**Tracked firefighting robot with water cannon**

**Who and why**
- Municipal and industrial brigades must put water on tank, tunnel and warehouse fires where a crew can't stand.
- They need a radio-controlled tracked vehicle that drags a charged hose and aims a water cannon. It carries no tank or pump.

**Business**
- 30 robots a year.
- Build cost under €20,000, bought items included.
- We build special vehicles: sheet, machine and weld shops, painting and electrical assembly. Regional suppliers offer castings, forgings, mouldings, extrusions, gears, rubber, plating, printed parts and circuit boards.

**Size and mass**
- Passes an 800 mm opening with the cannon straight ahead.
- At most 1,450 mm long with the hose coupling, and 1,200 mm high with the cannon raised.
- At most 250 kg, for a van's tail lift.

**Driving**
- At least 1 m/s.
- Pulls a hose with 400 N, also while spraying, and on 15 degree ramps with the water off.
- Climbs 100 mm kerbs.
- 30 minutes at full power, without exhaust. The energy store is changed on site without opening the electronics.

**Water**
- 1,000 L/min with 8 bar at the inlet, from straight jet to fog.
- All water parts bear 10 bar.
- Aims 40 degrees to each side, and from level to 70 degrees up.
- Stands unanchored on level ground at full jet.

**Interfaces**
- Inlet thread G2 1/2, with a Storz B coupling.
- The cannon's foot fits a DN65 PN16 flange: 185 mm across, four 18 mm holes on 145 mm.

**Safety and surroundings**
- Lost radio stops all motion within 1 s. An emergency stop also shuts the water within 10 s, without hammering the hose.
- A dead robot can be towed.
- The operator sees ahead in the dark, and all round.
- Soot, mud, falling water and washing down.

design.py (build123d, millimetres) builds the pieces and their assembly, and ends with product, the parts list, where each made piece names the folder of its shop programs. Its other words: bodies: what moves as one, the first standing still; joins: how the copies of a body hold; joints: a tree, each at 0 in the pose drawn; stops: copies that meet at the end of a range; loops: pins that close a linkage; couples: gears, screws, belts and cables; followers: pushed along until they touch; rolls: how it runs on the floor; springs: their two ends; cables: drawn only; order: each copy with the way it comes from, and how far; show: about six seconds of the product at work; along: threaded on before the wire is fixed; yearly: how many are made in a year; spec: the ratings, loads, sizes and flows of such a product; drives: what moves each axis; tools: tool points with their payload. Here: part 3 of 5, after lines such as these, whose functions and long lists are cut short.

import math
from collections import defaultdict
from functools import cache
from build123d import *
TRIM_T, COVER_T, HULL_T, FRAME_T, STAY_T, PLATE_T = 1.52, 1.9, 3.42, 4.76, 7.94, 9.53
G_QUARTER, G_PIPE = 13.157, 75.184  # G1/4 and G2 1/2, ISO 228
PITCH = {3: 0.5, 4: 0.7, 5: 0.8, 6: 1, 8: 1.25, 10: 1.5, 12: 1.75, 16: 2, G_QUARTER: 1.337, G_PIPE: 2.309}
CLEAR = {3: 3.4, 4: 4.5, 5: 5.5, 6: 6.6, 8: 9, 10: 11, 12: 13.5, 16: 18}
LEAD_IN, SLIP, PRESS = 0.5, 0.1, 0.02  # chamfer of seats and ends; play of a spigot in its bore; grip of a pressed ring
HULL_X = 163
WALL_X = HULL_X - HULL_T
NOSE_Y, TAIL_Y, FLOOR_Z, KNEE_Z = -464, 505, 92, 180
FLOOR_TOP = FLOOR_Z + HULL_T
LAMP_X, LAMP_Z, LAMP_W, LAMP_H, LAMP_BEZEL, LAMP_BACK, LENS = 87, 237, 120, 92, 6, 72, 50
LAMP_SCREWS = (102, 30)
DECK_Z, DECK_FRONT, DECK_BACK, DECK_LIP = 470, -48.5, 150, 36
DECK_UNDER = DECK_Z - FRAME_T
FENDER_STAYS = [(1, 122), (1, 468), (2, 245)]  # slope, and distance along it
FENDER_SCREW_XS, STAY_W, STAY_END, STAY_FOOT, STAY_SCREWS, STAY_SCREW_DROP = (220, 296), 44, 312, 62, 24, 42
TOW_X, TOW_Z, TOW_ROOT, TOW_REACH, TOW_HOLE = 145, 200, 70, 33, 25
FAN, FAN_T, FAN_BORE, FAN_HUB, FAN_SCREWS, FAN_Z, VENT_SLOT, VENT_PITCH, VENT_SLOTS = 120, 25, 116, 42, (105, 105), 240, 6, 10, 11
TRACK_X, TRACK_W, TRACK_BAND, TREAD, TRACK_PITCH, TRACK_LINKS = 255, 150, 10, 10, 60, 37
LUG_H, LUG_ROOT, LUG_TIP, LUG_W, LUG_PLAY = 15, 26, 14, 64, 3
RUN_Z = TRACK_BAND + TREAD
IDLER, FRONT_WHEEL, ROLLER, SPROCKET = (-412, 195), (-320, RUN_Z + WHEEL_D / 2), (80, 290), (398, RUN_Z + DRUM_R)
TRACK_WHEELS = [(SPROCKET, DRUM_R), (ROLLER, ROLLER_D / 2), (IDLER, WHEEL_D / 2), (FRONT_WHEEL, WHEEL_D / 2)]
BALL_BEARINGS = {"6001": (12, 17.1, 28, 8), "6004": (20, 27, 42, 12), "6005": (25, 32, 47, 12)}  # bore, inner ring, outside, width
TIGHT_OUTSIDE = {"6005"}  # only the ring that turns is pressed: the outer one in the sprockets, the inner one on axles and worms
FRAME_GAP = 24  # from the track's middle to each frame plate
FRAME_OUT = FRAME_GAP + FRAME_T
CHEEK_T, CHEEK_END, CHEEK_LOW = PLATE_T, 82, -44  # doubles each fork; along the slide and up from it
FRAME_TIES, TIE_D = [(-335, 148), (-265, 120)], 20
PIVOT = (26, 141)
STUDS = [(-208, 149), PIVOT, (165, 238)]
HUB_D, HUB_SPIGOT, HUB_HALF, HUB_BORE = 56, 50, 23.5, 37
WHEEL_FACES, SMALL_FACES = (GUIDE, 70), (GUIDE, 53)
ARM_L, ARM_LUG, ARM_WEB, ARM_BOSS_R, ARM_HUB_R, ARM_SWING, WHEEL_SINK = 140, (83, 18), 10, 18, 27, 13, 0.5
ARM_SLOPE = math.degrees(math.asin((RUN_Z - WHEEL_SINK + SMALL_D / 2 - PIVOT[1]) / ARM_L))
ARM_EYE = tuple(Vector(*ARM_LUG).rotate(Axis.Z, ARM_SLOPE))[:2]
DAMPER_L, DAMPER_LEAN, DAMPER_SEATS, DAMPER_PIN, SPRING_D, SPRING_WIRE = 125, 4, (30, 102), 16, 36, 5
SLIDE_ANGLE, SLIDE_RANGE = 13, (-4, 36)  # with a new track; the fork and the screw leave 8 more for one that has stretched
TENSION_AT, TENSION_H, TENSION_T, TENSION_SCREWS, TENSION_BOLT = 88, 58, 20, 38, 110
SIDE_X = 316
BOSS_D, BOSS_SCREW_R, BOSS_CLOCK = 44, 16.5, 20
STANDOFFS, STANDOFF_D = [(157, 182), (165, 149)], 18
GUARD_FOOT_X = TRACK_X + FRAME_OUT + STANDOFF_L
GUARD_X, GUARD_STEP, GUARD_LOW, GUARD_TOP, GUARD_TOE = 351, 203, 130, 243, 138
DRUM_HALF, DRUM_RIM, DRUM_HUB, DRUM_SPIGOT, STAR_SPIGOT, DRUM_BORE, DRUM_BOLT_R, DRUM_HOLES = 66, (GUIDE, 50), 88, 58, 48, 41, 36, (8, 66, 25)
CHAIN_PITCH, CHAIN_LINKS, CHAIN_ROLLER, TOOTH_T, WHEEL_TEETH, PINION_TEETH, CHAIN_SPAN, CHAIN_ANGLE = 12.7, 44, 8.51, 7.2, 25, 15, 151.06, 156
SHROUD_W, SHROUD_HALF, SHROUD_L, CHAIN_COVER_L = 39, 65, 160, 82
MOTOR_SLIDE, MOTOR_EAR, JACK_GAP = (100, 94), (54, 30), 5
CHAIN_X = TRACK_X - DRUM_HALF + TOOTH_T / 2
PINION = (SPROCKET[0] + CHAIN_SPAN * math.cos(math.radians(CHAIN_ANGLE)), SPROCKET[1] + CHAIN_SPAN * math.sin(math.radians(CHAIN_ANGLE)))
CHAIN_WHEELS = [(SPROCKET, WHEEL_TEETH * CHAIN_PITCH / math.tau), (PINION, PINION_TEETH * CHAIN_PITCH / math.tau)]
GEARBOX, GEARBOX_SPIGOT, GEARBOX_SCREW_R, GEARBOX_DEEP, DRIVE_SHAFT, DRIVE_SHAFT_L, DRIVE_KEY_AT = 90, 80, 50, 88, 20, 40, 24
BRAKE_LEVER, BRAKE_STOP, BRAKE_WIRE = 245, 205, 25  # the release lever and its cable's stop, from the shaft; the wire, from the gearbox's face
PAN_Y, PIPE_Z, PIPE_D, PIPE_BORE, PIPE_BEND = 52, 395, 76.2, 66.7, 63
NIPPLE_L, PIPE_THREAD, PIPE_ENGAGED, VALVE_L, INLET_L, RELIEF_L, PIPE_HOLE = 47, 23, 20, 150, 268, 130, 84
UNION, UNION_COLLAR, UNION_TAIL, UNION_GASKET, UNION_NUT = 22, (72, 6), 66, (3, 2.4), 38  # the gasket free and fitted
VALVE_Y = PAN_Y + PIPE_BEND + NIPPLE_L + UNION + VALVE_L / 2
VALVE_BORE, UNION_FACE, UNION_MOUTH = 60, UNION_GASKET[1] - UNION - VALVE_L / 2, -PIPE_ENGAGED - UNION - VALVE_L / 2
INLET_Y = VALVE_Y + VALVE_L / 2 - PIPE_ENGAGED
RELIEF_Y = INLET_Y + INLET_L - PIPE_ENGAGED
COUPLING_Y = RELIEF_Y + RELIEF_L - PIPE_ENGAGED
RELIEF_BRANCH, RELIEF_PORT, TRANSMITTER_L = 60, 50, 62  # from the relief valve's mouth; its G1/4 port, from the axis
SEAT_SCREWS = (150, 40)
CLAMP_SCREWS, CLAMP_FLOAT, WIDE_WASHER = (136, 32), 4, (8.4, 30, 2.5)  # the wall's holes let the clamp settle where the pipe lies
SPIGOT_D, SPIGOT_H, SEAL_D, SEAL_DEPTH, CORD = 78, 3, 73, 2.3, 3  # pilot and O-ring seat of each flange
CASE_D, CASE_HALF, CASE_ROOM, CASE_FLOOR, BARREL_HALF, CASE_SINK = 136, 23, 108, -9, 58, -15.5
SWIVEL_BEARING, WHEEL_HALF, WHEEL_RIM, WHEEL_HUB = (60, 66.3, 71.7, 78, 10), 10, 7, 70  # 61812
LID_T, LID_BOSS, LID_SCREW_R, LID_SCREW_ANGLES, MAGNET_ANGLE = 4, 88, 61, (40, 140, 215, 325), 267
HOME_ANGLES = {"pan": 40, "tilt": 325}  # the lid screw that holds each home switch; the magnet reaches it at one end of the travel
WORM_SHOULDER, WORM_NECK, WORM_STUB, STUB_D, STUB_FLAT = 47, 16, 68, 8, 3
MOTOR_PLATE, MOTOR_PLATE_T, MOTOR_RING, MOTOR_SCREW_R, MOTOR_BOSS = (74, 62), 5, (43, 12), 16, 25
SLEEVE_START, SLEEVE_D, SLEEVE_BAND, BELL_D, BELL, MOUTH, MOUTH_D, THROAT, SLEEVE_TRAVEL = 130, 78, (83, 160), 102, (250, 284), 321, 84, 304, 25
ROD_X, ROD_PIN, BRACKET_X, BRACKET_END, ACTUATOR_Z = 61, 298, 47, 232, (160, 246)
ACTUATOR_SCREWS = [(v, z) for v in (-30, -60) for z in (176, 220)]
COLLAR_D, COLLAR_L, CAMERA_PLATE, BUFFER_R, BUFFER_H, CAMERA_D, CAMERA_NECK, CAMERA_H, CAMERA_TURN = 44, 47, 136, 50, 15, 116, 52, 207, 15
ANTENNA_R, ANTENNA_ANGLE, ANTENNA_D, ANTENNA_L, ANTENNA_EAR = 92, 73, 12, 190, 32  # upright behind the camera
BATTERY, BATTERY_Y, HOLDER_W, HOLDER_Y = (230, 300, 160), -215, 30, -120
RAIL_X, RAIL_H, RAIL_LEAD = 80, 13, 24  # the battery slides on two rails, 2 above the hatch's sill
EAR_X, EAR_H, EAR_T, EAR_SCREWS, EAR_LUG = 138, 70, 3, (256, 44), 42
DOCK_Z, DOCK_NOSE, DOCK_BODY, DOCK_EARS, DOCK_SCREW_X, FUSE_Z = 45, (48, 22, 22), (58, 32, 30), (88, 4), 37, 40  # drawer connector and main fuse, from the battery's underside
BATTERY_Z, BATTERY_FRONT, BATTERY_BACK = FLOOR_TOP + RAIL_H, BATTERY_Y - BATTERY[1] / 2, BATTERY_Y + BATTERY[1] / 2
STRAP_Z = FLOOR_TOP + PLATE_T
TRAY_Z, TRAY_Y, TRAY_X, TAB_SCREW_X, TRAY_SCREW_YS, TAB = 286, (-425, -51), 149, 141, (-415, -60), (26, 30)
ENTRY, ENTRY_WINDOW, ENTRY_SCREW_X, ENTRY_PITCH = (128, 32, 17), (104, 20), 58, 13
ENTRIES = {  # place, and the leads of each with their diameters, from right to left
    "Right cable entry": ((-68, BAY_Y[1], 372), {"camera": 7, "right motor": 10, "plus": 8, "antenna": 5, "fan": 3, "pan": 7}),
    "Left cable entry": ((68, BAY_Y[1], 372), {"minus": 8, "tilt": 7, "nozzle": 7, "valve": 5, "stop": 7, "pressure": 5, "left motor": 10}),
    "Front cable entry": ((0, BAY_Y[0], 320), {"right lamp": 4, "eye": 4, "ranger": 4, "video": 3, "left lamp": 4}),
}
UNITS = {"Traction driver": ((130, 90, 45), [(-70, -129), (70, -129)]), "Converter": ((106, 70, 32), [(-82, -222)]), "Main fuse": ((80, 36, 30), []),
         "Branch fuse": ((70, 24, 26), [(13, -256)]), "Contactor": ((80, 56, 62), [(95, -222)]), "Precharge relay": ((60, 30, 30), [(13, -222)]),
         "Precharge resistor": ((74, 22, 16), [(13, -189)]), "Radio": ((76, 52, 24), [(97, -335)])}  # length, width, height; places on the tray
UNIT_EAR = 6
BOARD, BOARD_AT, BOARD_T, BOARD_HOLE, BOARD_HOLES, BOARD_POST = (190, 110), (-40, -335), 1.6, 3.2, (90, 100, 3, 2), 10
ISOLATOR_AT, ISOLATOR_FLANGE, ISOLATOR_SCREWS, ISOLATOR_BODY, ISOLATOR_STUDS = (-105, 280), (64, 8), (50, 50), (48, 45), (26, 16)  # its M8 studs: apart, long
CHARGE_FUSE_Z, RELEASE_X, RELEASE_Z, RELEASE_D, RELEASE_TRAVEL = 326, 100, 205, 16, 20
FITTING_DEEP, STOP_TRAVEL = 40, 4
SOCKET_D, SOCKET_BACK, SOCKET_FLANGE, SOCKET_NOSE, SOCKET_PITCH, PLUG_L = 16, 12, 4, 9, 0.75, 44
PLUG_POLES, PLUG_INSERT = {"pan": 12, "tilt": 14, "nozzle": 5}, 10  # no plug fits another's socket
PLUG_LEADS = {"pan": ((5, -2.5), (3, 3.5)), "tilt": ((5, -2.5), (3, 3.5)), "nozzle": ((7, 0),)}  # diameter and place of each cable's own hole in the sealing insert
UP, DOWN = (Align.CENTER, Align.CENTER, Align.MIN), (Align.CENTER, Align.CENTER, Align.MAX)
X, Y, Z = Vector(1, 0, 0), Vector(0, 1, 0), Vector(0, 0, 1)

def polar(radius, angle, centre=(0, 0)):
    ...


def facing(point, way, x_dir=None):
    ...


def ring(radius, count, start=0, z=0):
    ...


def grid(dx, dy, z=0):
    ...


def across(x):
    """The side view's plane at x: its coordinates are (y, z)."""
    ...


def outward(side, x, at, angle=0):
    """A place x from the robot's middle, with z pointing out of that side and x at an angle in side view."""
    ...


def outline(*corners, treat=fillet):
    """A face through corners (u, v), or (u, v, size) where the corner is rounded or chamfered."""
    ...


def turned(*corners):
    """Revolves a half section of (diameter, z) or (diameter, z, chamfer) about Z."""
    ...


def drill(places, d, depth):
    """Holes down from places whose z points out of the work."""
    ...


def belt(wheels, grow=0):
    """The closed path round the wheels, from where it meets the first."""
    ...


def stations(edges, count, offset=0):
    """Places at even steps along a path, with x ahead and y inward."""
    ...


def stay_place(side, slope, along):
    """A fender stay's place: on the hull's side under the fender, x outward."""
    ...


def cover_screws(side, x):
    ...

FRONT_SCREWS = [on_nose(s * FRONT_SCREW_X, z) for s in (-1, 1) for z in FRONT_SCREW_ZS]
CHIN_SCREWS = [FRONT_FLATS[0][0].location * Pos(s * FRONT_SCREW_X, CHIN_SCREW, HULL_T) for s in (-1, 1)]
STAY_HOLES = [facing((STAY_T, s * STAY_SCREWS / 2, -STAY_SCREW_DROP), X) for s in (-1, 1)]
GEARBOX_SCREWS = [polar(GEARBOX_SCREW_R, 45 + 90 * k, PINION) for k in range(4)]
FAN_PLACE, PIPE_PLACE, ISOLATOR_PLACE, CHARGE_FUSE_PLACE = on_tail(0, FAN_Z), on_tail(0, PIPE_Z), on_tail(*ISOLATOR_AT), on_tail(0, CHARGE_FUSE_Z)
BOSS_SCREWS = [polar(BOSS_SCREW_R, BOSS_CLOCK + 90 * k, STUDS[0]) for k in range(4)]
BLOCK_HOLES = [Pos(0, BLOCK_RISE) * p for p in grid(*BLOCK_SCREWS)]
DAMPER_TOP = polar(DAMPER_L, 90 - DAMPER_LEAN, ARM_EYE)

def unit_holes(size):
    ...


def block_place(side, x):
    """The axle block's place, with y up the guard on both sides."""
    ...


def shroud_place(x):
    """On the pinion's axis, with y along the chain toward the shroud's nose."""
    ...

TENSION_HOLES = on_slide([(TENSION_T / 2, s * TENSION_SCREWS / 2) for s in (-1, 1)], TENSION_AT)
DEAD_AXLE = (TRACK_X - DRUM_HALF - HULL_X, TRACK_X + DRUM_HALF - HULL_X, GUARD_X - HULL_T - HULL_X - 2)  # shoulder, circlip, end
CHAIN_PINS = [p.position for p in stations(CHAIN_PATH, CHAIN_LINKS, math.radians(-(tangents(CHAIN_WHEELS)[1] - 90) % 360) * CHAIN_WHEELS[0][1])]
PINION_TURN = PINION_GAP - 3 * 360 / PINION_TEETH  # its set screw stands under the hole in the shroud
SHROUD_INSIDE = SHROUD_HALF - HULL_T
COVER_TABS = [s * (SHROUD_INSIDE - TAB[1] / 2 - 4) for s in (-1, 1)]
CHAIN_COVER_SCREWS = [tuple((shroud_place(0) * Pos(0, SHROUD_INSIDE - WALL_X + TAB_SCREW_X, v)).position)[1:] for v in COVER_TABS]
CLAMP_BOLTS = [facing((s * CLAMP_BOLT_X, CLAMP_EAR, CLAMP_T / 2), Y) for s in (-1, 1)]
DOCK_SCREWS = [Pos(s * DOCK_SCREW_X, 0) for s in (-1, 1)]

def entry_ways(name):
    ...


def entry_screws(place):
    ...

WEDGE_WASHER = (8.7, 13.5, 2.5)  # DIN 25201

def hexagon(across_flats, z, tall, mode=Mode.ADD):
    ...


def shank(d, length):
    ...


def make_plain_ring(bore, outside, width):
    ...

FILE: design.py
@cache
def make_outer_ring(number):
    _, split, outside, width = BALL_BEARINGS[number]
    with BuildPart() as part:
        turned((split, 0), (outside, 0, 0.3), (outside, width, 0.3), (split, width))
    return part.part


@cache
def make_swivel_outer_ring():
    _, split, lip, outside, width = SWIVEL_BEARING
    with BuildPart() as part:
        turned((split + 0.04, 0.6), (lip, 0.6), (lip, 0), (outside, 0, 0.3), (outside, width, 0.3), (lip, width), (lip, width - 0.6), (split + 0.04, width - 0.6))
    return part.part


@cache
def make_o_ring(bore):
    with BuildPart() as seal:
        Torus((bore + CORD) / 2, CORD / 2)
    return seal.part


@cache
def make_circlip(groove, t, back, lug, gap, hole):
    inner, eye = groove / 2, gap / 2 + hole
    with BuildPart() as clip:
        with BuildSketch():
            with Locations((0, 0.2 * back)):
                Circle(inner + 0.8 * back)
            with Locations((0, -inner - lug)):
                Rectangle(gap + 4 * hole, lug + hole, align=(Align.CENTER, Align.MIN))
            Circle(inner, mode=Mode.SUBTRACT)
            Rectangle(gap, 2 * inner, align=(Align.CENTER, Align.MAX), mode=Mode.SUBTRACT)
            with Locations((-eye, hole - inner - lug), (eye, hole - inner - lug)):
                Circle(hole / 2, mode=Mode.SUBTRACT)
        extrude(amount=t)
    return clip.part


@cache
def make_key(width, length):
    with BuildPart() as key:
        with BuildSketch():
            SlotOverall(length, width)
        extrude(amount=width)
    return key.part


@cache
def make_magnet():
    with BuildPart() as magnet:
        Cylinder(3, 3, align=UP)
    return magnet.part


@cache
def make_grease_nipple():
    with BuildPart() as nipple:
        shank(6, 5.5)
        hexagon(7, 0, 3)
        turned((0, 3), (6, 3), (4.9, 4.4), (4.9, 5.8), (6.5, 6.8), (6.5, 7.9), (3.2, 10.5), (0, 10.5))
    return nipple.part


@cache
def make_gland(d, thread):
    with BuildPart() as gland:
        shank(d, thread)
        hexagon(d + 3, 0, 3.5)
        turned((0, 3.5), (d - 0.8, 3.5), (d - 0.8, 5.5), (d + 5, 5.5), (d + 5, d + 9, 3), (0, d + 9))
        drill([Pos(0, 0, d + 9)], d / 2 + 0.8, 6 * d)
    return gland.part


@cache
def make_cable_entry(name):
    length, width, deep = ENTRY
    with BuildPart() as frame:
        with BuildSketch():
            RectangleRounded(length, width, 4)
        extrude(amount=deep)
        for lead, x in entry_ways(name).items():
            drill([Pos(x, 0, deep)], ENTRIES[name][1][lead] + 0.2, deep)
        drill(entry_screws(Pos(0, 0, deep)), CLEAR[4], deep)
    return frame.part


@cache
def make_monitor_socket():
    with BuildPart() as socket:
        shank(SOCKET_D, SOCKET_BACK)
        hexagon(SOCKET_D + 4, 0, SOCKET_FLANGE)
        Cylinder(SOCKET_D / 2, SOCKET_FLANGE + SOCKET_NOSE, align=UP)
    return socket.part


@cache
def make_monitor_plug(name):
    with BuildPart() as plug:
        turned((SOCKET_D, 0), (20, 0, 0.5), (20, 14, 0.5), (18, 14), (18, PLUG_L, 1.5), (0, PLUG_L), (0, SOCKET_NOSE), (SOCKET_D, SOCKET_NOSE))
        for d, x in PLUG_LEADS[name]:
            drill([Pos(x, 0, PLUG_L)], d, PLUG_INSERT)
    return plug.part


@cache
def make_board_post():
    with BuildPart() as post:
        shank(3, 6)
        hexagon(5.5, 0, BOARD_POST)
        drill([Pos(0, 0, BOARD_POST)], 3, 6)
    return post.part


@cache
def make_buffer():
    with BuildPart() as buffer:
        Cylinder(10, BUFFER_H, align=UP)
        Cylinder(3, BUFFER_H + 8, align=UP)
        drill([facing((0, 0, 0), -Z)], 6, 6.5)
    return buffer.part


@cache
def make_grommet(bore, hole, t):
    with BuildPart() as grommet:
        turned((bore, 3), (hole + 8, 3, 1.5), (hole + 8, 0), (hole, 0), (hole, -t), (hole + 4, -t), (hole, -t - 3), (bore, -t - 3))
    return grommet.part


@cache
def make_ribbed_plug(bore, head, tall, deep):
    rib = bore + SLIP
    with BuildPart() as plug:
        turned((0, tall), (head, tall, 1), (head, 0), (rib, 0), (rib, -deep, 1), (rib - 5, -deep), (rib - 5, 0), (0, 0))
    return plug.part


# ---- Bought units: running gear and drives
@cache
def make_track():
    bar = outline((-7, -TRACK_W / 2 + 2), (7, -TRACK_W / 2 + 2), (7, -22), (15, -16), (15, 16), (7, 22), (7, TRACK_W / 2 - 2), (-7, TRACK_W / 2 - 2), (-7, 18), (-12, 14), (-12, -14), (-7, -18))
    links = stations(belt(TRACK_WHEELS, TRACK_BAND / 2), TRACK_LINKS)
    lug = extrude(outline((-LUG_ROOT / 2, 1), (LUG_ROOT / 2, 1), (LUG_ROOT / 2, TRACK_BAND / 2), (LUG_TIP / 2, TRACK_BAND / 2 + LUG_H), (-LUG_TIP / 2, TRACK_BAND / 2 + LUG_H), (-LUG_ROOT / 2, TRACK_BAND / 2)), amount=LUG_W / 2, both=True)
    tread = extrude(Plane.XZ * bar, amount=RUN_Z, dir=-Y)
    with BuildPart() as track:
        add([link * tread for link in links])
        extrude(Face(Wire(belt(TRACK_WHEELS, RUN_Z))), amount=TRACK_W / 2, both=True, mode=Mode.INTERSECT)
        extrude(Face(Wire(belt(TRACK_WHEELS, TRACK_BAND)), [Wire(belt(TRACK_WHEELS))]), amount=TRACK_W / 2, both=True)
        add([link * lug for link in links])
    return track.part


@cache
def make_chain():
    with BuildPart() as chain:
        with BuildSketch(Plane.XY.offset(3.9), Plane.XY.offset(-7.2)):
            add(Face(Wire(belt(CHAIN_WHEELS, 4.7)), [Wire(belt(CHAIN_WHEELS, -4.7))]))
            with Locations(*CHAIN_PINS):
                Circle(5.9)
        extrude(amount=3.3)
        with Locations(*CHAIN_PINS):
            Cylinder(CHAIN_ROLLER / 2, 7.8)
    return chain.part

def chain_teeth(count):
    pitch_r = count * CHAIN_PITCH / math.tau
    with BuildSketch() as teeth:
        Circle(pitch_r + 2.7)
        with PolarLocations(pitch_r, count):
            Circle(CHAIN_ROLLER / 2 + 0.15, mode=Mode.SUBTRACT)
            Polygon((-1.5, -4.1), (4, -6.4), (4, 6.4), (-1.5, 4.1), align=None, mode=Mode.SUBTRACT)
    extrude(teeth.sketch, amount=TOOTH_T / 2, both=True)


@cache
def make_chain_wheel():
    with BuildPart() as sprocket:
        chain_teeth(WHEEL_TEETH)
        drill([Pos(0, 0, TOOTH_T / 2)], DRUM_SPIGOT, TOOTH_T)
        drill(ring(DRUM_BOLT_R, 4, 45, TOOTH_T / 2), CLEAR[8], TOOTH_T)
    return sprocket.part


@cache
def make_pinion():
    with BuildPart() as sprocket:
        chain_teeth(PINION_TEETH)
        Cylinder(22.5, 28 - TOOTH_T / 2, align=UP)
        Cylinder(DRIVE_SHAFT / 2, 60, mode=Mode.SUBTRACT)
        Box(12.8, 6, 60, align=(Align.MIN, Align.CENTER, Align.CENTER), mode=Mode.SUBTRACT)
        drill([facing((22.5, 0, 14), X)], 6, 12)
    return sprocket.part


@cache
def make_traction_motor():
    with BuildPart() as motor:
        with BuildSketch():
            RectangleRounded(GEARBOX, GEARBOX, 6)
        extrude(amount=-16)
        Cylinder(GEARBOX_SPIGOT / 2, 3, align=UP)
        Cylinder(GEARBOX / 2 - 2, GEARBOX_DEEP, align=DOWN)  # planetary stage
        with Locations((0, 0, -GEARBOX_DEEP)):
            Box(GEARBOX, GEARBOX, GEARBOX - 2)  # bevel stage
        with Locations(facing((GEARBOX / 2, 0, -GEARBOX_DEEP), X, Y)):
            Cylinder(36, 24, align=UP)
            with Locations((0, 0, 100)):
                Box(86, 86, 152)  # motor
            Cylinder(40, 222, align=UP)  # brake
        with Locations((BRAKE_LEVER, 0, -GEARBOX_DEEP)):
            Cylinder(6, 70, align=UP)  # its release lever
        with Locations((BRAKE_STOP, 0, -GEARBOX_DEEP)):
            Box(5, 16, 70, align=UP)  # stop of the release cable's sheath
        drill([facing((BRAKE_STOP + 2.5, 0, -BRAKE_WIRE), X)], 2.5, 5)
        chamfer([e for e in motor.edges().filter_by(Axis.X) if abs(e.length - 152) < 0.1], 9)
        drill(ring(GEARBOX_SCREW_R, 4, 45), 8, 16)
        drill([Pos(0, 0, 3)], DRIVE_SHAFT + 0.1, 43)
    return motor.part


@cache
def make_traction_shaft():
    with BuildPart() as shaft:
        turned((0, -40), (DRIVE_SHAFT, -40), (DRIVE_SHAFT, DRIVE_SHAFT_L, 1), (0, DRIVE_SHAFT_L))
        with BuildSketch(facing((DRIVE_SHAFT / 2 - 3.5, 0, DRIVE_KEY_AT), X, Z)):
            SlotOverall(25, 6)
        extrude(amount=5, mode=Mode.SUBTRACT)
    return shaft.part


def damper_length(swing):
    eye = Vector(*ARM_EYE).rotate(Axis.Z, swing)
    return math.dist((eye.X, eye.Y), DAMPER_TOP)


DAMPER_STROKE, PISTON_Z = DAMPER_L - damper_length(ARM_SWING), 64


def damper_eye(z, width, pin):
    with Locations((0, 0, z)):
        Cylinder(pin / 2 + 5, width, rotation=(0, 90, 0))
        Cylinder((pin + SLIP) / 2, width, rotation=(0, 90, 0), mode=Mode.SUBTRACT)


@cache
def make_damper_body():
    seat = DAMPER_SEATS[1]
    with BuildPart() as body:
        turned((8.1, PISTON_Z - 6), (24, PISTON_Z - 6, 1), (24, seat), (38, seat), (38, seat + 4), (16, seat + 6), (16, DAMPER_L - 6), (0, DAMPER_L - 6),
               (0, PISTON_Z + 6 + DAMPER_STROKE), (18, PISTON_Z + 6 + DAMPER_STROKE), (18, PISTON_Z), (8.1, PISTON_Z))
        damper_eye(DAMPER_L, 2 * FRAME_GAP - 0.4, 8)
    return body.part


@cache
def make_damper_rod():
    seat = DAMPER_SEATS[0]
    with BuildPart() as rod:
        turned((0, 9), (14, 9), (14, seat - 5), (38, seat - 3), (38, seat), (24, seat), (24, seat + 4), (8, seat + 4), (8, PISTON_Z), (17.9, PISTON_Z), (17.9, PISTON_Z + 6), (0, PISTON_Z + 6))
        damper_eye(0, 2 * ARM_WEB - 0.2, DAMPER_PIN)
    return rod.part


@cache
def make_damper_spring():
    return make_plain_ring(SPRING_D - 2 * SPRING_WIRE, SPRING_D, DAMPER_SEATS[1] - DAMPER_SEATS[0])


@cache
def make_gear_motor():
    with BuildPart() as motor:
        turned((8.2, -2.5), (MOTOR_BOSS, -2.5), (MOTOR_BOSS, 0), (42, 0, 0.4), (42, 50), (41.8, 50), (41.8, 117, 1), (38, 117), (38, 131), (0, 131), (0, 8), (8.2, 8))
        with Locations((0, -8, 131)):
            Box(15, 5, 4.5, align=UP)  # six-way plug
        drill([p * Rot(180, 0, 0) for p in ring(MOTOR_SCREW_R, 4, 45)], 4, 8)
    return motor.part


@cache
def make_gear_motor_shaft():
    with BuildPart() as shaft:
        turned((0, 8), (0, -22), (STUB_D - 0.02, -22, 0.4), (STUB_D - 0.02, 8))
        with Locations((STUB_FLAT, 0, -22)):
            Box(2, STUB_D, 16, align=(Align.MIN, Align.CENTER, Align.MIN), mode=Mode.SUBTRACT)
    return shaft.part


@cache
def make_actuator():
    face, (start, end) = BRACKET_X + HULL_T, ACTUATOR_Z
    with BuildPart() as actuator:
        with BuildSketch(Plane.XY.offset(start)):
            add(outline((face, -76, 4), (face + 48, -76, 14), (face + 48, -20, 14), (ROD_X + 10, -16), (ROD_X + 10, 11, 9), (face, 11, 9)))
        extrude(amount=end - start)
        drill([Pos(ROD_X, 0, end)], 10.1, 70)
        drill([facing((face, v, z), -X) for v, z in ACTUATOR_SCREWS], 4, 9)
    return actuator.part


@cache
def make_actuator_rod():
    with BuildPart() as rod:
        with Locations((ROD_X, 0, ROD_PIN)):
            Cylinder(5, ROD_PIN - ACTUATOR_Z[1] + 70 - SLEEVE_TRAVEL, align=DOWN)
            Cylinder(8, 2 * ROD_X - BELL_D, rotation=(0, 90, 0))
            Cylinder(CLEAR[6] / 2, 2 * ROD_X - BELL_D, rotation=(0, 90, 0), mode=Mode.SUBTRACT)
    return rod.part


@cache
def make_home_switch():
    with BuildPart() as switch:
        extrude(outline((-5.5, -8, 2), (22, -8, 3), (22, 8, 3), (-5.5, 8, 2)), amount=9)
        drill([Pos(0, 0, 9)], 6.4, 9)
    return switch.part


# ---- Bought units: water
@cache
def make_pipe_elbow():
    with BuildPart() as bend:
        with BuildSketch(Plane.XY.offset(PIPE_BEND)):
            Circle(PIPE_D / 2)
            Circle(PIPE_BORE / 2, mode=Mode.SUBTRACT)
        revolve(axis=Axis((0, PIPE_BEND, PIPE_BEND), X), revolution_arc=90)
    return bend.part


@cache
def make_valve_body():
    end, seat = VALVE_L / 2, VALVE_L / 2 - PIPE_ENGAGED
    with BuildPart() as valve:
        hexagon(86, -end, VALVE_L)
        turned((0, -48), (102, -48, 8), (102, 48, 8), (0, 48))
        with Locations(facing((-45, 0, 0), -X, Y)):
            Cylinder(18, 20, align=UP)
            with Locations((0, 0, 17)):
                Box(96, 120, 84, align=UP)  # actuator
        fillet([e for e in valve.edges().filter_by(Axis.X) if abs(e.length - 84) < 0.1], 14)
        turned((0, -end), (UNION_TAIL, -end), (UNION_TAIL, UNION_FACE + UNION_COLLAR[1]), (UNION_COLLAR[0], UNION_FACE + UNION_COLLAR[1]), (UNION_COLLAR[0], UNION_FACE), (0, UNION_FACE))
        Cylinder(VALVE_BORE / 2, 2 * VALVE_L, mode=Mode.SUBTRACT)
        Sphere(46.02, rotation=(0, 90, 0), mode=Mode.SUBTRACT)
        drill([Pos(0, 0, end)], G_PIPE, end - seat)
        drill([facing((-80, 0, 0), -X)], 16.04, 80)
    return valve.part


@cache
def make_valve_ball():
    with BuildPart() as ball:
        Sphere(46, rotation=(0, 90, 0))
        with Locations(facing((0, 0, 0), -X)):
            Cylinder(8, 80, align=UP)
        Cylinder(VALVE_BORE / 2, 100, mode=Mode.SUBTRACT)
    return ball.part


@cache
def make_union_nut():
    with BuildPart() as nut:  # draws the valve onto the riser at any angle, so that the valve itself needn't turn
        hexagon(86, UNION_MOUTH, UNION_NUT)
        drill([facing((0, 0, UNION_MOUTH), -Z)], G_PIPE, UNION_FACE + UNION_COLLAR[1] - UNION_MOUTH)
        Cylinder(UNION_TAIL / 2 + 0.2, 2 * VALVE_L, mode=Mode.SUBTRACT)
    return nut.part


RELIEF_TAP = facing((RELIEF_PORT, 0, RELIEF_BRANCH), X)


@cache
def make_relief_valve():
    shoulder = RELIEF_L - PIPE_ENGAGED - 4
    with BuildPart() as valve:
        hexagon(86, 0, 26)
        turned((0, 26), (86, 26), (92, 32), (92, shoulder, 3), (G_PIPE, shoulder), (G_PIPE, RELIEF_L, 1.5), (0, RELIEF_L))
        with Locations(facing((0, 0, RELIEF_BRANCH), Y)):
            Cylinder(28, 80, align=UP)
            with Locations((0, 0, 70)):
                Cylinder(36, 70, align=UP)  # spring housing
        drill([facing((0, 140, RELIEF_BRANCH), Y)], 56, 50)  # spills straight down
        with Locations(RELIEF_TAP):
            Cylinder(13, RELIEF_PORT, align=DOWN)
        Cylinder(VALVE_BORE / 2, 2 * RELIEF_L, mode=Mode.SUBTRACT)
        drill([facing((0, 0, 0), -Z)], G_PIPE, PIPE_ENGAGED)
        drill([RELIEF_TAP], G_QUARTER, 14)
        drill([RELIEF_TAP], 6, RELIEF_PORT)
    return valve.part


@cache
def make_transmitter():
    with BuildPart() as transmitter:
        shank(G_QUARTER, 12)
        hexagon(22, 0, 9)
        turned((0, 9), (21, 9), (21, TRANSMITTER_L - 18, 1.5), (13, TRANSMITTER_L - 18), (13, TRANSMITTER_L, 1), (0, TRANSMITTER_L))
    return transmitter.part


@cache
def make_hose_coupling():
    with BuildPart() as coupling:  # Storz B, DIN 14308, on a swivel
        turned((G_PIPE, 0), (90, 0, 2), (90, 28), (100, 30), (100, 44), (94, 44), (94, 50), (122, 58), (122, 82, 3), (104, 82), (104, 68), (80, 68), (80, 82), (65, 82), (65, PIPE_ENGAGED), (G_PIPE, PIPE_ENGAGED))
        with Locations((0, 0, 66)):
            with PolarLocations(48, 2):
                Box(7, 24, 28, align=UP)  # lugs, 89 apart
            with PolarLocations(60, 6):
                Box(6, 8, 14, align=UP)  # spanner ribs
    return coupling.part


@cache
def make_pressure_gauge():
    with BuildPart() as gauge:
        shank(G_QUARTER, 11)
        hexagon(14, 0, 8)
        turned((0, 8), (40, 8, 3), (40, 32, 1), (36, 32), (36, 30), (0, 30))
    return gauge.part


@cache
def make_drain_cock():
    with BuildPart() as cock:
        shank(G_QUARTER, 11)
        hexagon(17, 0, 10)
        turned((0, 10), (10, 10), (10, 14), (36, 14, 2), (36, 26, 3), (0, 26))
        with Locations((0, 0, 14)):
            with PolarLocations(21, 6):
                Cylinder(6, 12, align=UP, mode=Mode.SUBTRACT)
    return cock.part


@cache
def make_port_plug():
    with BuildPart() as plug:
        shank(G_QUARTER, 12)
        turned((0, 0), (18, 0), (18, 3, 0.5), (0, 3))
        hexagon(6, 3, -7, Mode.SUBTRACT)
    return plug.part


# ---- Bought units: electrics
@cache
def make_lamp():
    w, h = LAMP_W / 2, LAMP_H / 2
    with BuildPart() as lamp:
        extrude(outline(*[(s * u, s * v, 8) for s in (1, -1) for u, v in ((w, -22), (w, 22), (34, h), (-34, h))]), amount=LAMP_BEZEL)
        chamfer(lamp.edges().group_by(Axis.Z)[-1], 1.5)
        extrude(Plane.XY.offset(LAMP_BEZEL) * outline(*[(s * u, s * v, 3) for s in (1, -1) for u, v in ((39, -28), (39, 28), (28, 38), (-28, 38))]), amount=3)
        with BuildSketch():
            RectangleRounded(LAMP_BACK, LAMP_BACK, 6)
        extrude(amount=-50)
        with Locations((0, 0, -50)):
            with GridLocations(11, 0, 6, 1):
                Box(5, LAMP_BACK, 20, align=UP, mode=Mode.SUBTRACT)  # cooling fins
        with Locations((0, 0, 1)):
            Box(LENS, LENS, 10, align=UP, mode=Mode.SUBTRACT)
        with Locations(*grid(LENS + 11, LENS + 9, LAMP_BEZEL + 3)):
            Cylinder(2.6, 1.4, align=UP)  # bezel screws
        drill(grid(*LAMP_SCREWS, LAMP_BEZEL), CLEAR[5], LAMP_BEZEL)
    return lamp.part


@cache
def make_lamp_reflector():
    with BuildPart() as reflector:
        with Locations((0, 0, 1)):
            Box(LENS, LENS, 7, align=UP)
        with Locations(*grid(LENS / 2 - 2, LENS / 2 - 2, 8)):
            Cone(3.5, 10, 6, align=DOWN, mode=Mode.SUBTRACT)
        with Locations(*grid(LENS / 2 - 2, LENS / 2 - 2, 2)):
            Cylinder(2, 1.5, align=UP)  # LEDs
    return reflector.part


@cache
def make_sensor(d):
    with BuildPart() as sensor:
        shank(d, 36)
        turned((0, 0), (d + 5, 0), (d + 5, 3, 1), (d - 4, 3), (d - 4, 1.5), (0, 1.5))
    return sensor.part


@cache
def make_camera_base():
    with BuildPart() as base:
        turned((0, 0), (CAMERA_PLATE, 0), (CAMERA_PLATE, 5, 1), (CAMERA_D, 5), (CAMERA_D, CAMERA_NECK - 14), (CAMERA_D - 3, CAMERA_NECK - 13), (CAMERA_D, CAMERA_NECK - 12), (CAMERA_D, CAMERA_NECK, 1),
               (40.1, CAMERA_NECK), (40.1, 20), (0, 20))
        drill([p * Rot(180, 0, 0) for p in ring(BUFFER_R, 4, 45)], 6, 10)
    return base.part


@cache
def make_camera_head():
    r, equator = CAMERA_D / 2, CAMERA_H - CAMERA_D / 2
    with BuildPart() as head:
        with BuildSketch(Plane.XZ):
            with BuildLine():
                Polyline((0, CAMERA_H), (0, 20), (20, 20), (20, CAMERA_NECK + 1), (r, CAMERA_NECK + 1), (r, equator - 48), (r - 1, equator - 47), (r, equator - 46), (r, equator))
                RadiusArc((r, equator), (0, CAMERA_H), -r)
            make_face()
        revolve(axis=Axis.Z)
        drill([facing((0, -r, equator - 6), -Y)], 54, 9)  # window
        with Locations(facing((0, 9 - r, equator - 6), -Y)):
            Cone(16, 13, 3, align=UP)  # lens
        drill([facing((*polar(r, a), z), (*polar(1, a), 0)) for a in (-145, -35, 35, 145) for z in (equator - 8, equator - 38)], 6, 1.5)  # cover screws
    return head.part


BATTERY_FACE = Pos(0, -BATTERY[1] / 2) * Rot(90, 0, 0)
EAR_HOLES = [BATTERY_FACE * Pos(0, BATTERY[2] / 2) * p for p in grid(*EAR_SCREWS, EAR_T)]
FUSE_SEAT = BATTERY_FACE * Pos(0, FUSE_Z)


@cache
def make_battery():
    with BuildPart() as battery:
        Box(*BATTERY, align=UP)
        chamfer(battery.edges().filter_by(Axis.X).group_by(Axis.Y)[-1], 8)  # leads it over the rails and under the strap
        with Locations(*[BATTERY_FACE * Pos(s * (EAR_X - 20), BATTERY[2] / 2) for s in (-1, 1)]):
            Box(40, EAR_H, EAR_T, align=UP)  # ears
        drill(EAR_HOLES, CLEAR[6], EAR_T)
        with BuildSketch(facing((0, BATTERY[1] / 2, DOCK_Z), Y, X)):  # drawer plug, with shrouded contacts
            RectangleRounded(*DOCK_NOSE[:2], 3)
        extrude(amount=DOCK_NOSE[2])
        with Locations(*[facing((0, s * BATTERY[1] / 2, BATTERY[2] - 48), s * Y, X) for s in (-1, 1)]):  # a handle sunk in each end
            Box(110, 56, 36, align=DOWN, mode=Mode.SUBTRACT)
            Box(110, 14, 12, align=DOWN)
        drill([FUSE_SEAT * p for p in unit_holes(UNITS["Main fuse"][0])], 4, 8)
    return battery.part


@cache
def make_battery_socket():
    (width, tall, deep), (span, t) = DOCK_BODY, DOCK_EARS
    with BuildPart() as socket:
        with BuildSketch():
            RectangleRounded(span, tall, 4)
        extrude(amount=t)
        Box(width, tall, deep, align=UP)
        with BuildSketch():
            RectangleRounded(DOCK_NOSE[0] + 2 * SLIP, DOCK_NOSE[1] + 2 * SLIP, 3)
        extrude(amount=DOCK_NOSE[2] - FRAME_T - 1, mode=Mode.SUBTRACT)
        drill([p * Pos(0, 0, t) for p in DOCK_SCREWS], CLEAR[5], t)
    return socket.part


@cache
def make_unit(name):
    size = length, width, tall = UNITS[name][0]
    with BuildPart() as unit:
        with BuildSketch():
            RectangleRounded(length, width, 4)
        extrude(amount=3)
        if name == "Contactor":
            Cylinder(width / 2 - 2, tall - 10, align=UP)
            with Locations((-12, 0, 0), (12, 0, 0)):
                Cylinder(4, tall, align=UP)  # studs
        else:
            with BuildSketch():
                RectangleRounded(length - 4 * UNIT_EAR, width - 2, 3)
            extrude(amount=tall)
        if width > 60:
            with Locations((0, 26, tall)):
                with GridLocations(12, 0, int(length / 12) - 3, 1):
                    Box(6, width, 8, align=DOWN, mode=Mode.SUBTRACT)  # cooling fins
        drill([Pos(0, 0, 3) * p for p in unit_holes(size)], CLEAR[4], 3)
    return unit.part


@cache
def make_panel_body(d, rise, socket):
    """The fixed part of a fitting that goes through the rear wall from outside."""
    with BuildPart() as body:
        shank(d, FITTING_DEEP)
        turned((0, 0), (d + 8, 0), (d + 8, rise, 1.2), (0, rise))
        drill([Pos(0, 0, rise)], socket, 10)
    return body.part


@cache
def make_panel_nut(d):
    with BuildPart() as nut:
        hexagon(d + 5, 0, 4.5)
        Cylinder(d / 2, 12, mode=Mode.SUBTRACT)
    return nut.part


@cache
def make_stop_head():
    with BuildPart() as head:
        revolve(Plane.XZ * outline((0, 1 + STOP_TRAVEL), (9, 1 + STOP_TRAVEL), (9, 20), (20, 20, 1.5), (20, 39, 9), (0, 39)), Axis.Z)
    return head.part


@cache
def make_isolator():
    (side, t), (d, deep), (apart, stud) = ISOLATOR_FLANGE, ISOLATOR_BODY, ISOLATOR_STUDS
    with BuildPart() as switch:
        with BuildSketch():
            RectangleRounded(side, side, 6)
        extrude(amount=t)
        turned((0, -deep), (d, -deep, 1), (d, t), (40, t), (40, 13.9, 1.2), (0, 13.9))
        with Locations((0, 0, -deep)):
            Box(2, d - 8, stud, align=DOWN)  # keeps the two lugs apart
            with GridLocations(apart, 0, 2, 1):
                Cylinder(4, stud, align=DOWN)
        drill([Pos(0, 0, 13.9)], 12.1, 10)
        drill(grid(*ISOLATOR_SCREWS, t), CLEAR[5], t)
    return switch.part


@cache
def make_release_guide():
    with BuildPart() as guide:
        shank(RELEASE_D, FITTING_DEEP)
        hexagon(RELEASE_D + 6, 0, 6)
        drill([Pos(0, 0, 6)], 8.1, FITTING_DEEP)
    return guide.part


@cache
def make_release_handle():
    with BuildPart() as handle:
        with BuildSketch(Plane.XY.offset(26)):
            SlotOverall(54, 14, rotation=90)
        extrude(amount=14)
        with Locations((0, 0, 26)):
            Cylinder(4, FITTING_DEEP + 20, align=DOWN)
    return handle.part


@cache
def make_isolator_key():
    with BuildPart() as key:
        with BuildSketch(Plane.XY.offset(14)):
            SlotOverall(50, 12)
            Circle(12)
        extrude(amount=18)
        with Locations((0, 0, 14)):
            Cylinder(6, 10, align=DOWN)
    return key.part


@cache
def make_antenna():
    with BuildPart() as antenna:
        shank(ANTENNA_D, 16)
        turned((0, 0), (26, 0), (26, 10), (18, 16), (14, ANTENNA_L, 3), (0, ANTENNA_L))
    return antenna.part


@cache
def make_fan_frame():
    with BuildPart() as frame:
        with BuildSketch():
            RectangleRounded(FAN, FAN, 6)
        extrude(amount=FAN_T)
        drill([Pos(0, 0, FAN_T)], FAN_BORE, FAN_T)
        with PolarLocations(0, 2, 45, 180):
            Box(FAN_BORE + 2, 5, 3, align=UP)  # struts
        turned((0, 0), (FAN_HUB, 0), (FAN_HUB, 3), (10, 3), (10, FAN_T - 6), (0, FAN_T - 6))
        drill(grid(*FAN_SCREWS, FAN_T), CLEAR[4], FAN_T)
    return frame.part


@cache
def make_fan_rotor():
    with BuildPart() as rotor:
        with Locations((0, 0, FAN_T / 2 + 1.5)):
            with PolarLocations((FAN_BORE + FAN_HUB) / 4 - 4, 7):
                Box((FAN_BORE - FAN_HUB) / 2 + 2, 26, 1.5, rotation=(35, 0, 0))  # blades
        turned((10.1, 4), (FAN_HUB, 4), (FAN_HUB, FAN_T - 1, 1), (0, FAN_T - 1), (0, FAN_T - 6), (10.1, FAN_T - 6))
    return rotor.part


# ---- Where each copy stands, what carries it, and the order in which all goes together
COPIES, BODIES = defaultdict(list), defaultdict(list, hull=[])
JOINS, JOINTS, DRIVES, STOPS, COUPLES, LOOPS, FOLLOWERS, SPRINGS = ([] for _ in range(8))
SIDES = {1: "left", -1: "right"}
OVER = Rot(180, 0, 0)


def xyz(vector):
    return [round(v, 5) for v in Vector(vector)]


def ahead(place):
    return Plane(place).z_dir


def copy(piece, place=Location(), body="hull"):
    COPIES[piece].append(place)
    BODIES[body].append(f"{piece}-{len(COPIES[piece])}")
    return BODIES[body][-1]


def last(piece):
    return f"{piece}-{len(COPIES[piece])}"


def join(how, first, *others):
    JOINS.extend([first, other, how] for other in others)


def put(copies, way, travel, **words):
    return {"put": copies if isinstance(copies, list) else [copies], "from": xyz(way), "travel": travel, **words}


def steer(copies, *moves):
    return {"put": copies, "path": [xyz(move) for move in moves]}


def fit(piece, places, travel, body="hull"):
    """Copies that come in along their own z."""
    return put([copy(piece, p, body) for p in places], ahead(places[0]), travel)


def screws(kind, d, length, places, body="hull"):
    return fit(f"{kind} M{d}x{length}", places, length + 1, body)


def hidden_screws(d, length, places, body, *moves):
    """Cap screws that are led in round a corner."""
    return steer([copy(f"Cap screw M{d}x{length}", p, body) for p in places], ahead(places[0]) * (length + 1), *moves)


def behind_wall(places, t):
    """Places for nuts on the far side of what the screws at these places hold."""
    return [p * OVER * Pos(0, 0, t) for p in places]


def group(name, steps, way, travel):
    return [{"group": name, "steps": steps}, put("@" + name, way, travel)]


def joint(name, kind, on, place, limits=None, **words):
    JOINTS.append({"name": name, "type": kind, "on": on, "moves": name, "at": xyz(place.position), "axis": xyz(ahead(place)), **({"range": list(limits)} if limits else {}), **words})


def drive(name, by, rated, peak, speed, **words):
    DRIVES.append({"joint": name, "by": by, "rated": rated, "peak": peak, "speed": speed, **words})


def body_of(name):
    return next(body for body, names in BODIES.items() if name in names)


def first_on(body, *pieces):
    return next(name for name in BODIES[body] if name.startswith(pieces))


def bearing(number, place, housing, shaft_body):
    """Both rings of a bearing, which comes into its housing along the place's z."""
    outer, inner = copy(f"Bearing {number} outer ring", place, body_of(housing)), copy(f"Bearing {number} inner ring", place, shaft_body)
    if number in TIGHT_OUTSIDE:
        join("press", housing, outer)
    return put([outer, inner], ahead(place), 60)


def flat_on(side, x, t):
    """The place of a plate that is drawn in side view, with its inner face x from the middle."""
    return across(x if side > 0 else -x - t).location


def chain_jack(side):
    """The tab of the screw that pushes a gear motor forward, with z to the rear."""
    return facing((side * WALL_X, PINION[0] + MOTOR_EAR[0] + HULL_T + JACK_GAP, PINION[1]), Y, -side * X)


STOP_PLACE = facing((0, BATTERY_BACK + 1, FLOOR_TOP), Y, -X)
DOCK_PLACE = STOP_PLACE * Pos(0, RAIL_H + DOCK_Z, FRAME_T)


def hull():
    tub, deck, lap = copy("Tub"), copy("Deck"), copy("Drip strip", Pos(0, 0, DECK_Z))
    fittings = [fit("Weld nut M6", behind_wall(row, 2 * HULL_T), 5) for row in (FRONT_SCREWS, CHIN_SCREWS)]
    fittings.append(put([copy("Battery stop", STOP_PLACE), *[copy("Battery rail", flat_on(side, RAIL_X, STAY_T)) for side in SIDES]], Z, 10))
    fittings.append(put([copy("Tow eye", flat_on(side, TOW_X - PLATE_T / 2, PLATE_T) * Pos(TAIL_Y, TOW_Z)) for side in SIDES], Y, 10))
    join("weld", tub, *[name for step in fittings for name in step["put"]])
    join("weld", deck, lap)
    steps = [put(tub, Z, 10), *fittings]
    for side, hand in SIDES.items():
        wall, inside = copy(f"{hand.title()} hull side", flat_on(side, WALL_X, HULL_T)), flat_on(side, WALL_X - PLATE_T, PLATE_T)
        tabs = [copy("Tab", facing((side * WALL_X, y, top - PLATE_T), Z, -side * X)) for ys, top in ((TRAY_SCREW_YS, TRAY_Z - FRAME_T), ([HOLDER_Y], STRAP_Z)) for y in ys]
        tabs += [copy("Tab", chain_jack(side)), copy("Battery lug", facing((side * WALL_X, BATTERY_FRONT, BATTERY_Z + BATTERY[2] / 2), Y, -side * X))]
        corner_pads = [copy(pad, inside) for pad in (["Axle pad"] if side > 0 else ["Axle pad", "Mast pad"])]
        pads = [copy("Stud pad", inside * Pos(*at)) for at in STUDS]
        nuts = [copy("Weld nut M5", p * OVER) for p in cover_screws(side, WALL_X)]
        along_chain = shroud_place(side * (HULL_X + SHROUD_W / 2))
        shroud = [copy("Chain shroud", along_chain), copy("Chain skid", along_chain * Pos(0, 0, SHROUD_INSIDE))]
        lugs = [copy("Tab", along_chain * facing((side * (SHROUD_W / 2 - PLATE_T), SHROUD_INSIDE, v), side * X, -Y)) for v in COVER_TABS]
        join("weld", wall, tub, deck, *shroud, *tabs, *corner_pads, *pads, *nuts)
        join("weld", *shroud, *lugs)
        join("weld", tub, *corner_pads)
        steps += [put(wall, side * X, 20), put(tabs + corner_pads + pads + nuts, -side * X, 20), *[put(half, side * X, SHROUD_W + 10) for half in shroud], put(lugs, side * X, 20)]
    dock = [steer([copy("Battery socket", DOCK_PLACE)], Y * 240, Z * 360), hidden_screws(5, 8, [DOCK_PLACE * p * Pos(0, 0, DOCK_EARS[1]) for p in DOCK_SCREWS], "hull", Y * 240, Z * 360)]
    return [*steps, put(deck, Z, 50), put(lap, Z, 10), *dock]


def wheel_set(name, place, housing, wheel, bolt):
    """An axle in two 6004 bearings, with an idle wheel bolted to each end."""
    joint(name, "hinge", body_of(housing), facing(place.position, X))
    seat, axle, ends = Pos(0, 0, HUB_HALF - BALL_BEARINGS["6004"][3]), copy("Axle", place, name), (place * OVER, place)
    steps = []
    for end in ends:
        steps.append(bearing("6004", end * seat, housing, name))
        join("press", axle, last("Bearing 6004 inner ring"))
    steps.insert(1, put(axle, ahead(place), 90))
    for end in ends:
        face = end * Pos(0, 0, (SMALL_FACES if wheel == "Small wheel" else WHEEL_FACES)[1])
        steps += [fit(wheel, [end], 30, name), fit("Wedge washer", [face], 10, name), screws("Hex bolt", 8, bolt, [face * Pos(0, 0, WEDGE_WASHER[2])], name)]
    return steps


def suspension(name, side, way):
    """A swing arm and its coil-over damper; gives the steps before the outer plate, and those after it."""
    pivot, out = facing((side * TRACK_X, *PIVOT), way * X, way * Y), side * X
    strut = pivot * facing((*ARM_EYE, 0), (*polar(1, 90 - DAMPER_LEAN), 0), Z)
    top = (pivot * Pos(*DAMPER_TOP)).position
    arm, bush = copy("Swing arm", pivot * Rot(0, 0, ARM_SLOPE), name), copy("Pivot bush", pivot * Pos(0, 0, 2), name)
    tube, rod = copy("Damper body", strut, f"{name} damper"), copy("Damper rod", strut, f"{name} rod")
    spring = copy("Damper spring", strut * Pos(0, 0, DAMPER_SEATS[0]), f"{name} damper")
    join("press", arm, bush)
    joint(name, "hinge", "hull", pivot, (0, ARM_SWING))
    joint(f"{name} damper", "hinge", "hull", facing(top, X))
    joint(f"{name} rod", "slide", f"{name} damper", strut, (0, DAMPER_STROKE))
    LOOPS.append({"between": [f"{name} rod", name], "at": xyz(strut.position), "axis": xyz(X)})
    STOPS.extend({"joint": name, "at": at, "between": [rod, tube]} for at in (0, ARM_SWING))
    SPRINGS.append({"copy": spring, **{end: [f"{name} {body}", xyz((strut * Pos(0, 0, z)).position)] for end, body, z in zip(("from", "to"), ("rod", "damper"), DAMPER_SEATS)}})
    eye = pivot * facing((*ARM_EYE, 0), -Z)
    arm_steps = [put(arm, Z, 10), put(bush, way * X, 30), put([tube, rod, spring], -way * X, 50), fit("Damper sleeve", [eye], 30, name), fit("Washer M10", [eye * Pos(0, 0, ARM_WEB)], 10, name),
                 screws("Hex bolt", 10, 35, [eye * Pos(0, 0, ARM_WEB + 2)], name)]
    after = [screws("Hex bolt", 8, 70, [outward(side, TRACK_X + FRAME_OUT, (top.Y, top.Z))]), fit("Lock nut M8", [outward(side, TRACK_X - FRAME_OUT, (top.Y, top.Z)) * OVER], 15)]
    return group(f"{name} set", arm_steps, out, 70), after + wheel_set(f"{name} wheel", pivot * Pos(*polar(ARM_L, ARM_SLOPE)), arm, "Small wheel", 25)


def frame_plate(side, x, cheek_x):
    """A frame plate, and the cheek that is welded to its fork."""
    plate, cheek = copy("Frame plate", flat_on(side, x, FRAME_T)), copy("Fork cheek", flat_on(side, cheek_x, CHEEK_T))
    join("weld", plate, cheek)
    return [put(plate, side * X, 10), put(cheek, side * math.copysign(1, cheek_x - x) * X, 10)]


def track_frame(side, hand):
    """Two plates with hubs and arms between them and wheels outside: built on the bench and bolted to the hull as one."""
    out, slide = side * X, f"{hand} idler slide"
    middle, outside = (lambda at: outward(side, TRACK_X, at)), (lambda at, angle=0: outward(side, TRACK_X + FRAME_OUT, at, angle))
    tension = facing((side * TRACK_X, *IDLER), (0, *polar(1, SLIDE_ANGLE)), X)
    steps = [*frame_plate(side, TRACK_X - FRAME_OUT, TRACK_X - FRAME_GAP), fit("Frame spacer", [middle(at) for at in STUDS], 20), fit("Frame tie", [middle(at) for at in FRAME_TIES], 20)]
    hubs = [copy("Idler hub", middle(IDLER), slide), *[copy("Hub", middle(at)) for at in (FRONT_WHEEL, ROLLER)]]
    jack = [fit("Tension block", [tension * Pos(0, 0, TENSION_AT)], 10), fit("Nut M12", [tension * Pos(0, 0, TENSION_AT + TENSION_T)], 10),
            screws("Hex bolt", 12, TENSION_BOLT, [tension * Pos(0, 0, HUB_SPIGOT / 2 + TENSION_BOLT)], f"{hand} tension screw")]
    joint(f"{hand} tension screw", "screw", "hull", tension, [360 * s / PITCH[12] for s in (SLIDE_RANGE[0], 95)], pitch=PITCH[12], comes_out=True, holds_by=[last("Nut M12"), last("Tension block")])  # its jam nut is slackened first
    joint(slide, "slide", "hull", tension, SLIDE_RANGE, comes_out=True)  # with the track off, the idler draws out of its fork
    FOLLOWERS.append({"joint": slide, "between": [hubs[0], last(f"Hex bolt M12x{TENSION_BOLT}")], "pushed": True})  # the track's tension keeps the hub on the screw
    steps += [put(hubs[1:], out, 20), *group(f"{hand} tensioner", jack, out, 20), screws("Button screw", 8, 16, [outward(side, TRACK_X - FRAME_OUT, at) * OVER for at in FRAME_TIES + TENSION_HOLES])]
    arms = [suspension(f"{hand} {'rear' if way > 0 else 'front'} arm", side, way) for way in (-side, side)]
    outer = [*frame_plate(side, TRACK_X + FRAME_GAP, TRACK_X + FRAME_GAP - CHEEK_T), screws("Hex bolt", 8, 60, [outward(side, TRACK_X + FRAME_GAP, at) * OVER for at in STANDOFFS]),
             fit("Standoff", [outside(at) for at in STANDOFFS], 60)]
    steps += [*arms[0][0], *arms[1][0], *group(f"{hand} outer plate", outer, out, 40), screws("Button screw", 8, 16, [outside(at) for at in FRAME_TIES + TENSION_HOLES]),
              put([copy("Frame stud", outward(side, HULL_X, at)) for at in STUDS], -out, 10),
              fit("Plate boss", [outside(STUDS[0], BOSS_CLOCK)], 10), screws("Cap screw", 10, 85, [outside(STUDS[0]) * Pos(0, 0, 10)]), screws("Cap screw", 10, 75, [outside(at) for at in STUDS[1:]]),
              *arms[0][1], *arms[1][1], put(hubs[0], -ahead(tension), 70)]
    for name, at, hub, wheel in zip(("idler", "front wheel", "carrier roller"), (IDLER, FRONT_WHEEL, ROLLER), hubs, ("Large wheel", "Large wheel", "Carrier roller")):
        steps += wheel_set(f"{hand} {name}", middle(at), hub, wheel, 40)
    return [*group(f"{hand} track frame", steps, out, 60), *[hidden_screws(12, 30, [outward(side, WALL_X - PLATE_T, at) * OVER], "hull", Y * (BATTERY_Y - at[0]), Z * 360) for at in STUDS[::-1]]]


def sprocket(side, hand):
    out, name, middle = side * X, f"{hand} track", outward(side, TRACK_X, SPROCKET)
    joint(name, "hinge", "hull", facing(middle.position, X))
    steps = [fit("Sprocket star", [middle], 10, name)]
    for end in (middle, middle * OVER):
        steps += [fit("Sprocket drum", [end], 15, name), bearing("6005", end * Pos(0, 0, DRUM_HALF - BALL_BEARINGS["6005"][3]), last("Sprocket drum"), "hull")]
    steps += [put(copy("Chain wheel", outward(side, CHAIN_X, SPROCKET), name), -out, 15), screws("Cap screw", 8, 140, [middle * p for p in ring(DRUM_BOLT_R, 4, 45, DRUM_HALF - TOOTH_T)], name),
              fit("Lock nut M8", [middle * OVER * p for p in ring(DRUM_BOLT_R, 4, 45, DRUM_HALF)], 20, name)]
    return [fit("Dead axle", [outward(side, HULL_X, SPROCKET)], 10), screws("Cap screw", 12, 30, [outward(side, WALL_X - PLATE_T, SPROCKET) * OVER]), *group(f"{hand} sprocket", steps, out, 190),
            fit("Axle circlip", [outward(side, HULL_X + DEAD_AXLE[1] + SLIP, SPROCKET)], 30)]

def traction(side, hand):
    out, name = side * X, f"{hand} pinion"
    face, jack = WALL_X - HULL_T, chain_jack(side) * Pos(WALL_X - TAB_SCREW_X, 0)
    shaft_place, pinion_place = outward(side, face, PINION, PINION_TURN), outward(side, CHAIN_X, PINION, PINION_TURN) * OVER
    unit = [copy("Traction motor", outward(side, face, PINION, 180)), copy("Traction motor shaft", shaft_place, name)]
    pinion, chain, track = copy("Pinion", pinion_place, name), copy("Chain", across(side * CHAIN_X).location), copy("Track", across(side * TRACK_X).location)
    grub = pinion_place * facing((22.5, 0, 14), X)
    joint(name, "hinge", "hull", facing(shaft_place.position, X))
    drive(f"{hand} track", unit, 72, 150, 720, brake=True)  # 3.2 N m and 3000 rpm at the motor, 15:1 gearbox, 25:15 chain, 90%
    COUPLES.append({"follows": name, "drive": f"{hand} track", "between": [pinion, first_on(f"{hand} track", "Chain wheel")], "belt": chain})
    for wheels in ("idler", "front wheel", "carrier roller", "front arm wheel", "rear arm wheel"):
        wheel = first_on(f"{hand} {wheels}", "Large wheel", "Small wheel", "Carrier roller")
        COUPLES.append({"follows": f"{hand} {wheels}", "drive": f"{hand} track", "between": [wheel, first_on(f"{hand} track", "Sprocket star")], "belt": track})
    return [{"group": f"{hand} motor", "steps": [put(unit, Z, 10), fit("Motor slide", [facing(shaft_place.position, out, -side * Z)], 50)]},
            steer([f"@{hand} motor"], -out * 38, Z * 30, Y * 176, Z * 70, -out * 30, Z * 290), screws("Button screw", 8, 20, [outward(side, HULL_X, at) for at in GEARBOX_SCREWS]),
            *group(f"{hand} chain screw", [screws("Hex bolt", 6, 30, [jack * Pos(0, 0, 30 - JACK_GAP)]), put(copy("Nut M6", jack * Pos(0, 0, PLATE_T)), -Y, 25)], Y, 20),
            fit("Key 6x25", [shaft_place * facing((DRIVE_SHAFT / 2 - 3.5, 0, DRIVE_KEY_AT), X, Z)], 8, name), put(pinion, out, 40),
            fit("Set screw M6x10", [grub], 260, name),
            {"put": [chain], "in_place": "wound"},  # closed with a connecting link
            put(copy("Chain cover", flat_on(side, HULL_X + SHROUD_W, COVER_T)), (0, *polar(1, CHAIN_ANGLE - 90)), 150),
            screws("Button screw", 6, 10, [outward(side, HULL_X + SHROUD_W + COVER_T, at) for at in CHAIN_COVER_SCREWS]),
            {"put": [track], "in_place": "wound"}]  # endless: slid on from the side with the idler run back and the outer wheels off


def guards(side, hand):
    """The side plate goes on last. To tension a track it comes off alone, and the guard goes on holding the sprocket's axle."""
    block = block_place(side, GUARD_X - HULL_T)
    guard = [put(copy(f"{hand.title()} guard"), Z, 10), put(copy("Axle block", block), -side * X, 10), screws("Button screw", 6, 16, [block * Pos(0, 0, HULL_T) * p for p in BLOCK_HOLES])]
    return [*group(f"{hand} guard", guard, side * X, 50), fit("Nut M8", [outward(side, GUARD_FOOT_X + HULL_T, at) for at in STANDOFFS], 40),
            put(copy("Side plate", flat_on(side, SIDE_X - FRAME_T, FRAME_T)), side * X, 50), screws("Cap screw", 6, 16, [outward(side, SIDE_X, at) for at in BOSS_SCREWS]),
            fit("Lock nut M8", [outward(side, SIDE_X, at) for at in STANDOFFS], 25)]


def fender(side, hand):
    stays = [stay_place(side, *stay) for stay in FENDER_STAYS]
    bolts = [p * hole for p in stays for hole in STAY_HOLES]
    nuts = [steer([copy("Lock nut M6", q) for q in behind_wall([p * hole for hole in STAY_HOLES], STAY_T + HULL_T)], -side * X * 30, Y * (BATTERY_Y - p.position.Y), Z * 250) for p in stays]
    steps = [put([copy("Fender stay", p) for p in stays], side * X, 170), screws("Hex bolt", 6, 20, bolts), *nuts, steer([copy(f"{hand.title()} fender")], Z * 30, side * X * 200)]
    return steps + [screws("Button screw", 6, 10, [p * Pos(x - HULL_X, 0, COVER_T) for x in FENDER_SCREW_XS]) for p in stays]


def face_seal(bore, flange, body):
    """An O-ring in its seat on a flange's face."""
    return fit(f"O-ring {bore}x{CORD}", [flange * Pos(0, 0, SPIGOT_H - SEAL_DEPTH / 2)], 10, body)


RELIEF_PLACE = facing((0, RELIEF_Y, PIPE_Z), Y, X)


def pipe_clamp():
    """It is drawn tight on the pipe first, and then screwed to the wall where it has come to lie."""
    halves, seats = [PIPE_PLACE * Rot(0, 0, turn) for turn in (0, 180)], behind_wall([PIPE_PLACE * p for p in grid(*CLAMP_SCREWS)], HULL_T)
    steps = [steer([copy("Pipe clamp", half)], Plane(half).y_dir * 2, Y * 100) for half in halves]
    join("clamp", last("Inlet pipe"), *[step["put"][0] for step in steps])
    return [*steps, *[screws("Cap screw", 8, 50, [half * CLAMP_BOLTS[0]]) for half in halves],
            fit("Wide washer", seats, 10), screws("Cap screw", 8, 20, [p * Pos(0, 0, WIDE_WASHER[2]) for p in seats])]


def feed_pipe():
    """The riser, the valve, the inlet and its relief valve. Their threads, like the monitor's G1/4 ports, are made up with pipe sealant."""
    seat, bend, nipple = copy("Seat flange", Pos(0, PAN_Y, DECK_Z)), copy("Pipe bend", Pos(0, PAN_Y, PIPE_Z)), copy("Pipe nipple", facing((0, PAN_Y + PIPE_BEND, PIPE_Z), Y))
    join("weld", bend, seat, nipple)
    place = facing((0, VALVE_Y, PIPE_Z), Y, Z)
    valve = [copy("Valve body", place), copy("Valve ball", place, "valve")]
    joint("valve", "hinge", "hull", facing(place.position, Z), (0, 90))
    union = [copy("Union nut", place), copy("Union gasket", place * Pos(0, 0, UNION_FACE - UNION_GASKET[0]))]
    drive("valve", valve, 50, 60, 11, brake=True)  # no brake, but gearing that locks itself
    return [{"group": "riser", "steps": [put(seat, Z, 10), put(bend, -Z, 10), put(nipple, Y, 10)]}, steer(["@riser"], Z, -Y * 31, Z * 130),
            hidden_screws(8, 20, [Pos(0, PAN_Y, DECK_UNDER) * p * OVER for p in grid(*SEAT_SCREWS)], "hull", Y * 200, Z * 80), steer(valve + union, Y * 30, Z * 240),
            fit("Inlet pipe", [facing((0, INLET_Y, PIPE_Z), Y)], 250), *pipe_clamp(), fit("Relief valve", [RELIEF_PLACE], 30), fit("Pressure transmitter", [RELIEF_PLACE * RELIEF_TAP], 15),
            fit("Hose coupling", [facing((0, COUPLING_Y, PIPE_Z), Y, X)], 30)]


def home_place(name, frame):
    return frame * Rot(0, 0, HOME_ANGLES[name]) * Pos(LID_SCREW_R, 0, CASE_HALF + LID_T)
